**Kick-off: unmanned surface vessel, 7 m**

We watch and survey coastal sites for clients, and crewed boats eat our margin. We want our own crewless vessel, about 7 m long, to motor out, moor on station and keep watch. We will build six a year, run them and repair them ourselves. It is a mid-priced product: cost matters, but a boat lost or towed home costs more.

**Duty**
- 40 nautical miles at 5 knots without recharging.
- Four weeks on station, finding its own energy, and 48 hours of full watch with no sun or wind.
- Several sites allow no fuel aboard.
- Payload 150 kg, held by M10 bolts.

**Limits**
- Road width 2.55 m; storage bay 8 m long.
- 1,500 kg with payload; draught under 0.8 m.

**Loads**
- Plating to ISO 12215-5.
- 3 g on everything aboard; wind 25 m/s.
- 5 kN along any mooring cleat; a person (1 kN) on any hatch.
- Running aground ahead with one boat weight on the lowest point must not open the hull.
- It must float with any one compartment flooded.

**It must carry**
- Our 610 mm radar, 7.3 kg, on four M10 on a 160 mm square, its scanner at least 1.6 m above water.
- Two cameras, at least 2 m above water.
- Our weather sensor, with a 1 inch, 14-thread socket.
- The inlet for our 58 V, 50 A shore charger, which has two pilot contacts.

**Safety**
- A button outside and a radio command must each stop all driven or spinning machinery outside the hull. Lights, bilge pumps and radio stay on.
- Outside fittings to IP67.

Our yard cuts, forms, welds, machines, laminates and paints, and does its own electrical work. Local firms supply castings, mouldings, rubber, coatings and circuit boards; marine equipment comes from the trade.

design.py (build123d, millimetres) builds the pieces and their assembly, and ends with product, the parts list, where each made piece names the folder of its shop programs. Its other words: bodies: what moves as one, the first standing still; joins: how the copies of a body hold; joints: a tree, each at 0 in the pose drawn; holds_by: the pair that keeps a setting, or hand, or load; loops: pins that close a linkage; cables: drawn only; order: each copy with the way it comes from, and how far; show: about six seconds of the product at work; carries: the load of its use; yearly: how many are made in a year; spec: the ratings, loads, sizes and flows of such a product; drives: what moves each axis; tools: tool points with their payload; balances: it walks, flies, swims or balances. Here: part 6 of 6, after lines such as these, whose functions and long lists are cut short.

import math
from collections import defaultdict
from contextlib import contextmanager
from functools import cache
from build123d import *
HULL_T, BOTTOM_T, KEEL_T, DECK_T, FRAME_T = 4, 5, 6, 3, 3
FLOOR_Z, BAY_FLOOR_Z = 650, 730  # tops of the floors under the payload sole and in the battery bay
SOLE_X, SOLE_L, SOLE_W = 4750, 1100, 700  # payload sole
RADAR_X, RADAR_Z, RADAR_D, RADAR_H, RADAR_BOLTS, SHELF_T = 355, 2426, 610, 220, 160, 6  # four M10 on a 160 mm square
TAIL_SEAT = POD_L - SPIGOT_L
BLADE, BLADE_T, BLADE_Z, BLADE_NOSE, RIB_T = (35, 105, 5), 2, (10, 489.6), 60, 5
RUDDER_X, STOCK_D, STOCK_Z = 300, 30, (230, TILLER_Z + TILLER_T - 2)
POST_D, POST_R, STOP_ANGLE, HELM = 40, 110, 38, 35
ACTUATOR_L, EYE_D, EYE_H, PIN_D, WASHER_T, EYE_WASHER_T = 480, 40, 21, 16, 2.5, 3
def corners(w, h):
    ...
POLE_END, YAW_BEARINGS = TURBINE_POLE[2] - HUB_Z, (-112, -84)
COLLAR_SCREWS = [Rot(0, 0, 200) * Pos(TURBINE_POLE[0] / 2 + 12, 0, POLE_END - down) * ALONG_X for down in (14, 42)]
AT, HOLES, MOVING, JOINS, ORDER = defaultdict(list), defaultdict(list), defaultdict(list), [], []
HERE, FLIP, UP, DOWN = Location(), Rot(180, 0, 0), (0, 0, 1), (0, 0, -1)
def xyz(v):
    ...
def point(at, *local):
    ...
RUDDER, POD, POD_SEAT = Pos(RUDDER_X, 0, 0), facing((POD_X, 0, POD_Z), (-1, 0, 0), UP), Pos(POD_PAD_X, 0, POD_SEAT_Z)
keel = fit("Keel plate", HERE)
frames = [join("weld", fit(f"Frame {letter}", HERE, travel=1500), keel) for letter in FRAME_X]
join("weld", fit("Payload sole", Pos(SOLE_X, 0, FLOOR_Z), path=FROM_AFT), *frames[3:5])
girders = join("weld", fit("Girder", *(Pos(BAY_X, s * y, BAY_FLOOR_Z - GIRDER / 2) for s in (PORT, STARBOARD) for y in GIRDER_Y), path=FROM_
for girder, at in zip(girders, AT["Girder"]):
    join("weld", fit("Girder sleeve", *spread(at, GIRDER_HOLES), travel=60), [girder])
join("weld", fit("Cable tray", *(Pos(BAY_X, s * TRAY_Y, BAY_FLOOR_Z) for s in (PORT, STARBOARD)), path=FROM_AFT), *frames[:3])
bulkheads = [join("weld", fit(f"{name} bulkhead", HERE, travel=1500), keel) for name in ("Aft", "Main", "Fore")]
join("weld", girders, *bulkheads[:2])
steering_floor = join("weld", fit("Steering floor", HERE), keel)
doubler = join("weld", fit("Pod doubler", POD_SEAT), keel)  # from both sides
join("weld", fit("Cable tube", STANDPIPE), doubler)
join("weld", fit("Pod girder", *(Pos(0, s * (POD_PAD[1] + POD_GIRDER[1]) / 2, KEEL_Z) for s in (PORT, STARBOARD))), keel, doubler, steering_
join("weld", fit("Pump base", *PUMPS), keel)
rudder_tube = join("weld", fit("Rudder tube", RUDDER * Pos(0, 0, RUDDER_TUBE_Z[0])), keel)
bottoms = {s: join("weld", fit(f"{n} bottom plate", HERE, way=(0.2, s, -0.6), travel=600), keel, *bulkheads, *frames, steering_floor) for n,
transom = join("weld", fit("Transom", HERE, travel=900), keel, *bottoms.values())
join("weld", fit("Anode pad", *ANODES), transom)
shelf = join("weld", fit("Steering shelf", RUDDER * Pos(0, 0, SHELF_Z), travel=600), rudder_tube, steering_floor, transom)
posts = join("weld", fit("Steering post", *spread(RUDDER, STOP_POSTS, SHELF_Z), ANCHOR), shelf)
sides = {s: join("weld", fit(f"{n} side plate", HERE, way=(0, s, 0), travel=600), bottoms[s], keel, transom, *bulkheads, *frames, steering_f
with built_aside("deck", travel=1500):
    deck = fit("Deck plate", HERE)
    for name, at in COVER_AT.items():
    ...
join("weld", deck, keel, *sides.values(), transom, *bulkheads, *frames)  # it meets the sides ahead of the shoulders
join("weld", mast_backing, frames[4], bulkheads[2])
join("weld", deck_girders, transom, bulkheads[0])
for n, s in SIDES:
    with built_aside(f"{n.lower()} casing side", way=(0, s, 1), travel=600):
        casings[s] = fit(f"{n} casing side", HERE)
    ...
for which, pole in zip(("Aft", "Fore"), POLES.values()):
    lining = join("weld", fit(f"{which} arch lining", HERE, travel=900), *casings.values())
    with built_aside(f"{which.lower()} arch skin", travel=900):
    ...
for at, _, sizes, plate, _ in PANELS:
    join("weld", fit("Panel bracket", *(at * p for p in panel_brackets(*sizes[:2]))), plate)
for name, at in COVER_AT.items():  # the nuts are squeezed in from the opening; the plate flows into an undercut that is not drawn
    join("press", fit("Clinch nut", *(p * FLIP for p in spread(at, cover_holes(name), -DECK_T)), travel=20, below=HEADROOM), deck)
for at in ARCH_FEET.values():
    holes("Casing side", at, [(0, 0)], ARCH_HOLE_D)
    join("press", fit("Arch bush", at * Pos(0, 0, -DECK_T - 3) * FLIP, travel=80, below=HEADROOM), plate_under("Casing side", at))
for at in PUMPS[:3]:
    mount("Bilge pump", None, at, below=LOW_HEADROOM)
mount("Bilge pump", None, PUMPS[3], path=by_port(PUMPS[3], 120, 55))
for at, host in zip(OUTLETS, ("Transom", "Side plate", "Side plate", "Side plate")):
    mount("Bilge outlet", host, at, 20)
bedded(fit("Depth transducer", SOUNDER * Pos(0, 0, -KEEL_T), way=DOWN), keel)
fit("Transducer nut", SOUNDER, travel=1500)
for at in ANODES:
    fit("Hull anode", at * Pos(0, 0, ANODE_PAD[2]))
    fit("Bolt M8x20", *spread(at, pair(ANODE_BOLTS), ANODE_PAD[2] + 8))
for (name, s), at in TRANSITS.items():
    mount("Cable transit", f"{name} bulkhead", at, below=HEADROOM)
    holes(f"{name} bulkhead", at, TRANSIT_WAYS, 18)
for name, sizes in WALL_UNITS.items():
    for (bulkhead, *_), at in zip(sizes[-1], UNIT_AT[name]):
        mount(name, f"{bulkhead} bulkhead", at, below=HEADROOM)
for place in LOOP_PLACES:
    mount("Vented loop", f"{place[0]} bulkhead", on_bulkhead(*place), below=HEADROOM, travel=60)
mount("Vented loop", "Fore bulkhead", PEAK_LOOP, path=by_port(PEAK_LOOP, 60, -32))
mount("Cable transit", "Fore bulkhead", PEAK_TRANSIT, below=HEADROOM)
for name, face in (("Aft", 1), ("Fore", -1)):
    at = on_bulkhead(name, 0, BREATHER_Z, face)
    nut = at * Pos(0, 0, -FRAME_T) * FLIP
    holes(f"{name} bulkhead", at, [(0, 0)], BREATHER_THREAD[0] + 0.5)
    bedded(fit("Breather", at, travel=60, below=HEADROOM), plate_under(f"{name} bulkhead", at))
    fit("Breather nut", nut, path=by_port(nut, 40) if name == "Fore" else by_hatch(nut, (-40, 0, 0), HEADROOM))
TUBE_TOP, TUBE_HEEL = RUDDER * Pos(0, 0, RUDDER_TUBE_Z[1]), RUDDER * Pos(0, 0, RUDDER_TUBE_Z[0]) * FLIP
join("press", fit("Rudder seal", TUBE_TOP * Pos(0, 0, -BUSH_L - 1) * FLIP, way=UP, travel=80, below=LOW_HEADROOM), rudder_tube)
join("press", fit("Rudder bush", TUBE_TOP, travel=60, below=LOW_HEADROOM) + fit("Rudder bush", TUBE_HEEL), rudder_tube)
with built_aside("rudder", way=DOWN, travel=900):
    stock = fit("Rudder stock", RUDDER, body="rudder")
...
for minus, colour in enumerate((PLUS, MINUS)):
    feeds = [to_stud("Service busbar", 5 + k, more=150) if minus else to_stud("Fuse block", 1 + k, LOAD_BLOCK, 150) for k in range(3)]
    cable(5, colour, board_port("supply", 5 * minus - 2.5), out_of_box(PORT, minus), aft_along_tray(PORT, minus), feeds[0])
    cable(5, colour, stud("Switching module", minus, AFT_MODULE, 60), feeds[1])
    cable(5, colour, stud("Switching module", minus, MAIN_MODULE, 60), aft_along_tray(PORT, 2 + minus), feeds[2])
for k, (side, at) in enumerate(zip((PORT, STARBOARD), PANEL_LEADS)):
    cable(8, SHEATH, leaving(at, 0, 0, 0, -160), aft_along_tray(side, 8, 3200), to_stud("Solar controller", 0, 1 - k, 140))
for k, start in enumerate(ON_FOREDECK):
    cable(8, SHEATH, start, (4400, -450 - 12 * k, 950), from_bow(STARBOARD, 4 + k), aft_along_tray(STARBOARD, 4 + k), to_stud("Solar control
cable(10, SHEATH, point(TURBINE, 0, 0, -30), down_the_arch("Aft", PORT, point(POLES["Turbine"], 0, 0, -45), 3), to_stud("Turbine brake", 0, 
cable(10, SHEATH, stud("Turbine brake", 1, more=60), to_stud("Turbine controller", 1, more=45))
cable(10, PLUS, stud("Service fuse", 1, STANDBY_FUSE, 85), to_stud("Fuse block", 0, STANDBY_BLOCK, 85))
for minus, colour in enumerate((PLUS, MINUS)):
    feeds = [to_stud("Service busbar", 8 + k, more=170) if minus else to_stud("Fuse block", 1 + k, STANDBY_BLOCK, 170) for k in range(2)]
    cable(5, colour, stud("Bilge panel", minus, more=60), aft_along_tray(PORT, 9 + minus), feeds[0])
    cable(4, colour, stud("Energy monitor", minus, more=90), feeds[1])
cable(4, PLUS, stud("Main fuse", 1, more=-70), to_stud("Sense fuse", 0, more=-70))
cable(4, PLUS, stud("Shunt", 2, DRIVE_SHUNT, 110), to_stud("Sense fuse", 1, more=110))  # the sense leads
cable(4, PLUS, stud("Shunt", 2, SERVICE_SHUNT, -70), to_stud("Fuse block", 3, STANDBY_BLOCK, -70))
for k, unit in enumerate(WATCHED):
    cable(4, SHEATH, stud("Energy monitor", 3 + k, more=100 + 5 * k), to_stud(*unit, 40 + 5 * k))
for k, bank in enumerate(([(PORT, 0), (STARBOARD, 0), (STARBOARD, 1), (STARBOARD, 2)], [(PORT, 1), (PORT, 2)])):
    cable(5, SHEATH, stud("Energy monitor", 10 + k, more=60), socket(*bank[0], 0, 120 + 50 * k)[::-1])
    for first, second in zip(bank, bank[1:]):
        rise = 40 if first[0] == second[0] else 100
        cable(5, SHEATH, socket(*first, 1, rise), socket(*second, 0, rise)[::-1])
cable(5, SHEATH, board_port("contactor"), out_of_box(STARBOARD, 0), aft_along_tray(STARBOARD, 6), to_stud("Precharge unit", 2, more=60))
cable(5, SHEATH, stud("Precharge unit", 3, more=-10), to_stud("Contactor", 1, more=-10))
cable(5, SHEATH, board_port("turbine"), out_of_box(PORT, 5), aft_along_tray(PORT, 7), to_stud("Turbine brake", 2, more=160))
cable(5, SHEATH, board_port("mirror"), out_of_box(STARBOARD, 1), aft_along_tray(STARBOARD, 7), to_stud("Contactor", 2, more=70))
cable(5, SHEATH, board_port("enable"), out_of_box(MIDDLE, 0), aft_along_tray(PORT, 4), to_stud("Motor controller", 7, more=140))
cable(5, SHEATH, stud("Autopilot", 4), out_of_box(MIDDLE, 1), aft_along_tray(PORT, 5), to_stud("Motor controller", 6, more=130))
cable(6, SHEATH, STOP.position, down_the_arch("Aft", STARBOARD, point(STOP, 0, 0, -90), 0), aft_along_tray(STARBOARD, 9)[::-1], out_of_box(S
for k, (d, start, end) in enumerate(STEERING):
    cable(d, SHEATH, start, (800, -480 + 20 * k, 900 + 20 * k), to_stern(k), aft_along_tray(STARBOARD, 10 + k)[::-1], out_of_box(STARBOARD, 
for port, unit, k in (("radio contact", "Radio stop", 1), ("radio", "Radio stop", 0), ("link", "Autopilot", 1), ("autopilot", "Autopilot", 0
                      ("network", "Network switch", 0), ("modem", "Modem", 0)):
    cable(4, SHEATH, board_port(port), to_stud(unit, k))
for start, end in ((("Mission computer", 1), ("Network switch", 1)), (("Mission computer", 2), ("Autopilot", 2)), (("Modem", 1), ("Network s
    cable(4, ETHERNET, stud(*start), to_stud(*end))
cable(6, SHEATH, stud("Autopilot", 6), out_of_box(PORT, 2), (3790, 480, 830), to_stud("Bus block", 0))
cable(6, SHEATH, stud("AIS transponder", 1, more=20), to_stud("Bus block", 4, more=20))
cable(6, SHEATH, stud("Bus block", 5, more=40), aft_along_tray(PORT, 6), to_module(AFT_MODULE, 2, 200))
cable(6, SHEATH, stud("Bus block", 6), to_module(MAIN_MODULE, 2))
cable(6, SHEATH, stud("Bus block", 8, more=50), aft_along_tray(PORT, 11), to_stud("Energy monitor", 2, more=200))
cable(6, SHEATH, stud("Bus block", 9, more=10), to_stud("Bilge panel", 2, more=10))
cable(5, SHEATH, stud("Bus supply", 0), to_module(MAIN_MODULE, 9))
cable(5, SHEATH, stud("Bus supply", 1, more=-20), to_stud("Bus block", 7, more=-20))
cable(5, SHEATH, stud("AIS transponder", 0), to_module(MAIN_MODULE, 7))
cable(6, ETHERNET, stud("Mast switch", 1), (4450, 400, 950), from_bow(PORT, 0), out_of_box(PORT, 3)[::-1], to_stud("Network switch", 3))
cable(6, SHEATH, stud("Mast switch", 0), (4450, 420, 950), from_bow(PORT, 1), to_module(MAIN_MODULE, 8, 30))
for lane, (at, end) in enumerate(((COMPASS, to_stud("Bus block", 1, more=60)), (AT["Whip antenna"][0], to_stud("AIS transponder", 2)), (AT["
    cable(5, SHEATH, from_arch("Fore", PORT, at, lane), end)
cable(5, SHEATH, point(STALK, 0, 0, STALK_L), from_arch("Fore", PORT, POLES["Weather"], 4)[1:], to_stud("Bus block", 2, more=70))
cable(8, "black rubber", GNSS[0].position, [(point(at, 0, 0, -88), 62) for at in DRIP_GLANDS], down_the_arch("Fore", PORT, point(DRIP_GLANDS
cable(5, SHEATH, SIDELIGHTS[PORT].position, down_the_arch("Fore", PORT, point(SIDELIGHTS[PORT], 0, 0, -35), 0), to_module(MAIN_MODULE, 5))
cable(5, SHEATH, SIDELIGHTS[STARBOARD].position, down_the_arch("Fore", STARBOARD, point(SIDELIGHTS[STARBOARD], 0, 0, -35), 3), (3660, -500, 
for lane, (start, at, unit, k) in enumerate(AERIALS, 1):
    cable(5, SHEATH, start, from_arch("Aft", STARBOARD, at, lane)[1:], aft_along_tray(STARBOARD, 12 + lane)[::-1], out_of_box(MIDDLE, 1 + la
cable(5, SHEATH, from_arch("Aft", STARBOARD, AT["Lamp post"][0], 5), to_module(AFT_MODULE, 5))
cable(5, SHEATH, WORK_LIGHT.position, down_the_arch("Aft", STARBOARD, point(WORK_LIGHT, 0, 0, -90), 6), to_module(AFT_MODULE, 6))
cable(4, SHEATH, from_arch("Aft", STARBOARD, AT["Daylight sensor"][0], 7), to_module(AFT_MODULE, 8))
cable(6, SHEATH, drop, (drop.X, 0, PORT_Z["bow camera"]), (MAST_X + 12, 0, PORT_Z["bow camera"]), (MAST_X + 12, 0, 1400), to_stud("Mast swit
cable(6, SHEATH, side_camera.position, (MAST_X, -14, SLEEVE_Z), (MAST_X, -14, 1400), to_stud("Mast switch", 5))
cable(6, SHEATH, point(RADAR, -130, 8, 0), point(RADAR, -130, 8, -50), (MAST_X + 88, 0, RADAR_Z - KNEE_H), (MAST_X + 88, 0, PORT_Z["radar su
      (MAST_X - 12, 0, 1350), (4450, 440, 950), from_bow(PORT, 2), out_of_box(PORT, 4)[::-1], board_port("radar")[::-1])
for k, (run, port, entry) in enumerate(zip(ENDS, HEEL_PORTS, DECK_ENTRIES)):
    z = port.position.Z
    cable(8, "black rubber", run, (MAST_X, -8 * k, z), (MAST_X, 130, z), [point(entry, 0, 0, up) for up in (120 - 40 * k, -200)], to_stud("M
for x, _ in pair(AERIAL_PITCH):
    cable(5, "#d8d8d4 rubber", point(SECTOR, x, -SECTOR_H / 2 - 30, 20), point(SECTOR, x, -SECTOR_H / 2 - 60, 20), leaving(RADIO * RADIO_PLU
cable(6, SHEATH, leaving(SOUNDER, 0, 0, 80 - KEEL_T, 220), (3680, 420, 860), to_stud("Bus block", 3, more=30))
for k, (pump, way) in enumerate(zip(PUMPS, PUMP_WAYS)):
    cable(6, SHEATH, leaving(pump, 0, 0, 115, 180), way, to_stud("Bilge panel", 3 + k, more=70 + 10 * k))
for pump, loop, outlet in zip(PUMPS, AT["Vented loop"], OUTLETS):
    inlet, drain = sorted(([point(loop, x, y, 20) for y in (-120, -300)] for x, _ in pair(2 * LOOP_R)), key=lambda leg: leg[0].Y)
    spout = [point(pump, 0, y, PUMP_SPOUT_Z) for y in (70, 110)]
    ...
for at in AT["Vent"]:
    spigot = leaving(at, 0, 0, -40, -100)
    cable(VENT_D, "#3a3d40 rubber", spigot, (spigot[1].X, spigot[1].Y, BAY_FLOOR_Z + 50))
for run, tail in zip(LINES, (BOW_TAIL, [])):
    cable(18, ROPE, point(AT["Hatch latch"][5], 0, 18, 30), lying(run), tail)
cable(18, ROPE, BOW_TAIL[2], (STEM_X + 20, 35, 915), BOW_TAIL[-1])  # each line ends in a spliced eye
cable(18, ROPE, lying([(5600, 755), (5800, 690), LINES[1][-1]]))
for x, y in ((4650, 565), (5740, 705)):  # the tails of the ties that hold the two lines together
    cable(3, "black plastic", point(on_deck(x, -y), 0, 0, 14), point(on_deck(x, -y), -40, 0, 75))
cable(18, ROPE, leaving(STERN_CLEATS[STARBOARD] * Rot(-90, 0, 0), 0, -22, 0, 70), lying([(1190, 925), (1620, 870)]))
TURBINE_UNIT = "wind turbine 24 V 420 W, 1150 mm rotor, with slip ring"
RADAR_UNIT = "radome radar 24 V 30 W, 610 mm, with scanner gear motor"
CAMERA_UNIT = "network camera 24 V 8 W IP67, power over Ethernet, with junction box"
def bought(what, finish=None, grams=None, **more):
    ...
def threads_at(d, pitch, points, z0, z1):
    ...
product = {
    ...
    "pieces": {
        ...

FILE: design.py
        "Mast tie": bought("cable tie 8 x 360", "black plastic", 4, material="PA6", flexible=True),
        "Camera box": bought(CAMERA_UNIT, "white plastic", 550),
        "Camera": bought(CAMERA_UNIT, "#b4b6b6 paint", 1100),
        "Camera window": bought(CAMERA_UNIT, "black plastic", 40),
        "Radio unit": bought("broadband radio 24 V 12 W, power over Ethernet", "#3c4f5c paint", 1300),
        "Sector antenna": bought("sector antenna 5 GHz", "#6e6c6c plastic", 2200),
        "Radar base": bought(RADAR_UNIT, "#1d7fb5 plastic", 4900, threads=threads_at(10, 1.5, corners(RADAR_BOLTS, RADAR_BOLTS), 0, 18)),
        "Radar scanner": bought(RADAR_UNIT, "aluminium", 900),
        "Radome": bought(RADAR_UNIT, "white plastic", 1500),
        "Yaw spindle": bought(TURBINE_UNIT, "#e6e6e4 paint", 450, threads=[{"male": False, "d": 8, "pitch": 1.25, "from": xyz(at.position), "to": xyz(point(at, 0, 0, -12))} for at in COLLAR_SCREWS]),
        "Slip ring": bought(TURBINE_UNIT, "brass", 60),
        "Yaw bearing": bought(TURBINE_UNIT, "steel", 80),
        "Turbine body": bought(TURBINE_UNIT, "#e6e6e4 paint", 1700),
        "Generator housing": bought(TURBINE_UNIT, "#e6e6e4 paint", 500),
        "Generator stator": bought(TURBINE_UNIT, "copper", 1700),
        "Generator front bearing": bought(TURBINE_UNIT, "steel", 65),
        "Generator rear bearing": bought(TURBINE_UNIT, "steel", 22),
        "Generator rotor": bought(TURBINE_UNIT, "steel", 1050),
        "Turbine hub": bought(TURBINE_UNIT, "#e6e6e4 paint", 600),
        "Turbine blade": bought(TURBINE_UNIT, "#1594d0 plastic", 170),
    },
    "bodies": {"hull": keel, **MOVING},
    "joins": JOINS,
    "joints": [
        {"name": "propeller", "type": "hinge", "on": "hull", "moves": "propeller", "at": xyz(point(POD, 0, 0, TAIL_SEAT)), "axis": [-1, 0, 0]},
        {"name": "rudder", "type": "hinge", "on": "hull", "moves": "rudder", "at": xyz(TUBE_TOP.position), "axis": UP, "range": [-HELM, HELM]},
        {"name": "actuator swing", "type": "hinge", "on": "hull", "moves": "actuator", "at": xyz(ACTUATOR.position), "axis": UP},
        {"name": "actuator stroke", "type": "slide", "on": "actuator", "moves": "ram", "at": xyz(point(ACTUATOR, ACTUATOR_L - 140, 0, 0)), "axis": [0, 1, 0], "range": [-100, 100]},
        {"name": "turbine yaw", "type": "hinge", "on": "hull", "moves": "nacelle", "at": xyz(point(TURBINE, 0, 0, YAW_BEARINGS[1])), "axis": UP, "holds_by": "load"},
        {"name": "turbine rotor", "type": "hinge", "on": "nacelle", "moves": "wind rotor", "at": xyz(point(TURBINE, -110, 0, 0)), "axis": [0, 1, 0], "holds_by": "load"},
        {"name": "radar", "type": "hinge", "on": "hull", "moves": "scanner", "at": xyz(point(RADAR, 0, 0, 65)), "axis": UP},
    ],
    "loops": [{"between": ["ram", "rudder"], "at": xyz(point(ACTUATOR, ACTUATOR_L, 0, 0)), "axis": UP}],
    "drives": [
        {"joint": "propeller", "by": ["Motor stator-1", "Motor rotor-1"], "rated": 25, "peak": 50, "speed": 13800},
        {"joint": "rudder", "by": ["Actuator case-1", "Actuator rod-1"], "rated": 250, "peak": 320, "speed": 7},  # 2 kN on the tiller; the screw locks itself
        {"joint": "radar", "by": ["Radar base-1", "Radar scanner-1"], "rated": 0.5, "peak": 1, "speed": 288},
    ],
    "tools": [{"on": "Payload sole-1", "at": [SOLE_X, 0, FLOOR_Z + HULL_T], "payload_kg": 150}],
    "carries": [{"on": ["Payload sole-1"], "newtons": 1500}],
    "balances": True,  # it floats, upright and level; ashore it needs a cradle
    "cables": CABLES,
    "order": ORDER,
    "show": [
        {"move": {"propeller": 720, "radar": 288, "turbine rotor": 540, "rudder": 30, "turbine yaw": 60}, "seconds": 2, "steady": True},
        {"move": {"propeller": 1800, "radar": 720, "turbine rotor": 1350, "rudder": -30, "turbine yaw": 200}, "seconds": 3, "steady": True},
        {"move": {"propeller": 2520, "radar": 1080, "turbine rotor": 1800, "rudder": 0, "turbine yaw": 90}, "seconds": 2, "steady": True},
    ],
    "spec": {
        "size": [7040, 2510, 4470], "volts": 51.2, "watts": 7000,  # taken from the batteries, for 6 kW at the shaft
        "ip": 67,  # of the fittings and connectors outside; the two vents shut under water
        "grams": 1100000,
        "loads": [{"on": "Rudder skin-1", "newtons": 1200, "way": [0, -1, 0], "at": [RUDDER_X - 15, 20, sum(BLADE_Z) / 2]}, {"on": "Propeller-1", "newtons": 1000, "way": [1, 0, 0]},
                  {"on": "Cleat-1", "newtons": 5000, "way": [1, 0, 0]}, {"on": "Radome-1", "newtons": 250, "way": [0, 1, 0]}, {"on": "Aft hatch-1", "newtons": 1000, "way": [0, 0, -1]}],
    },
}
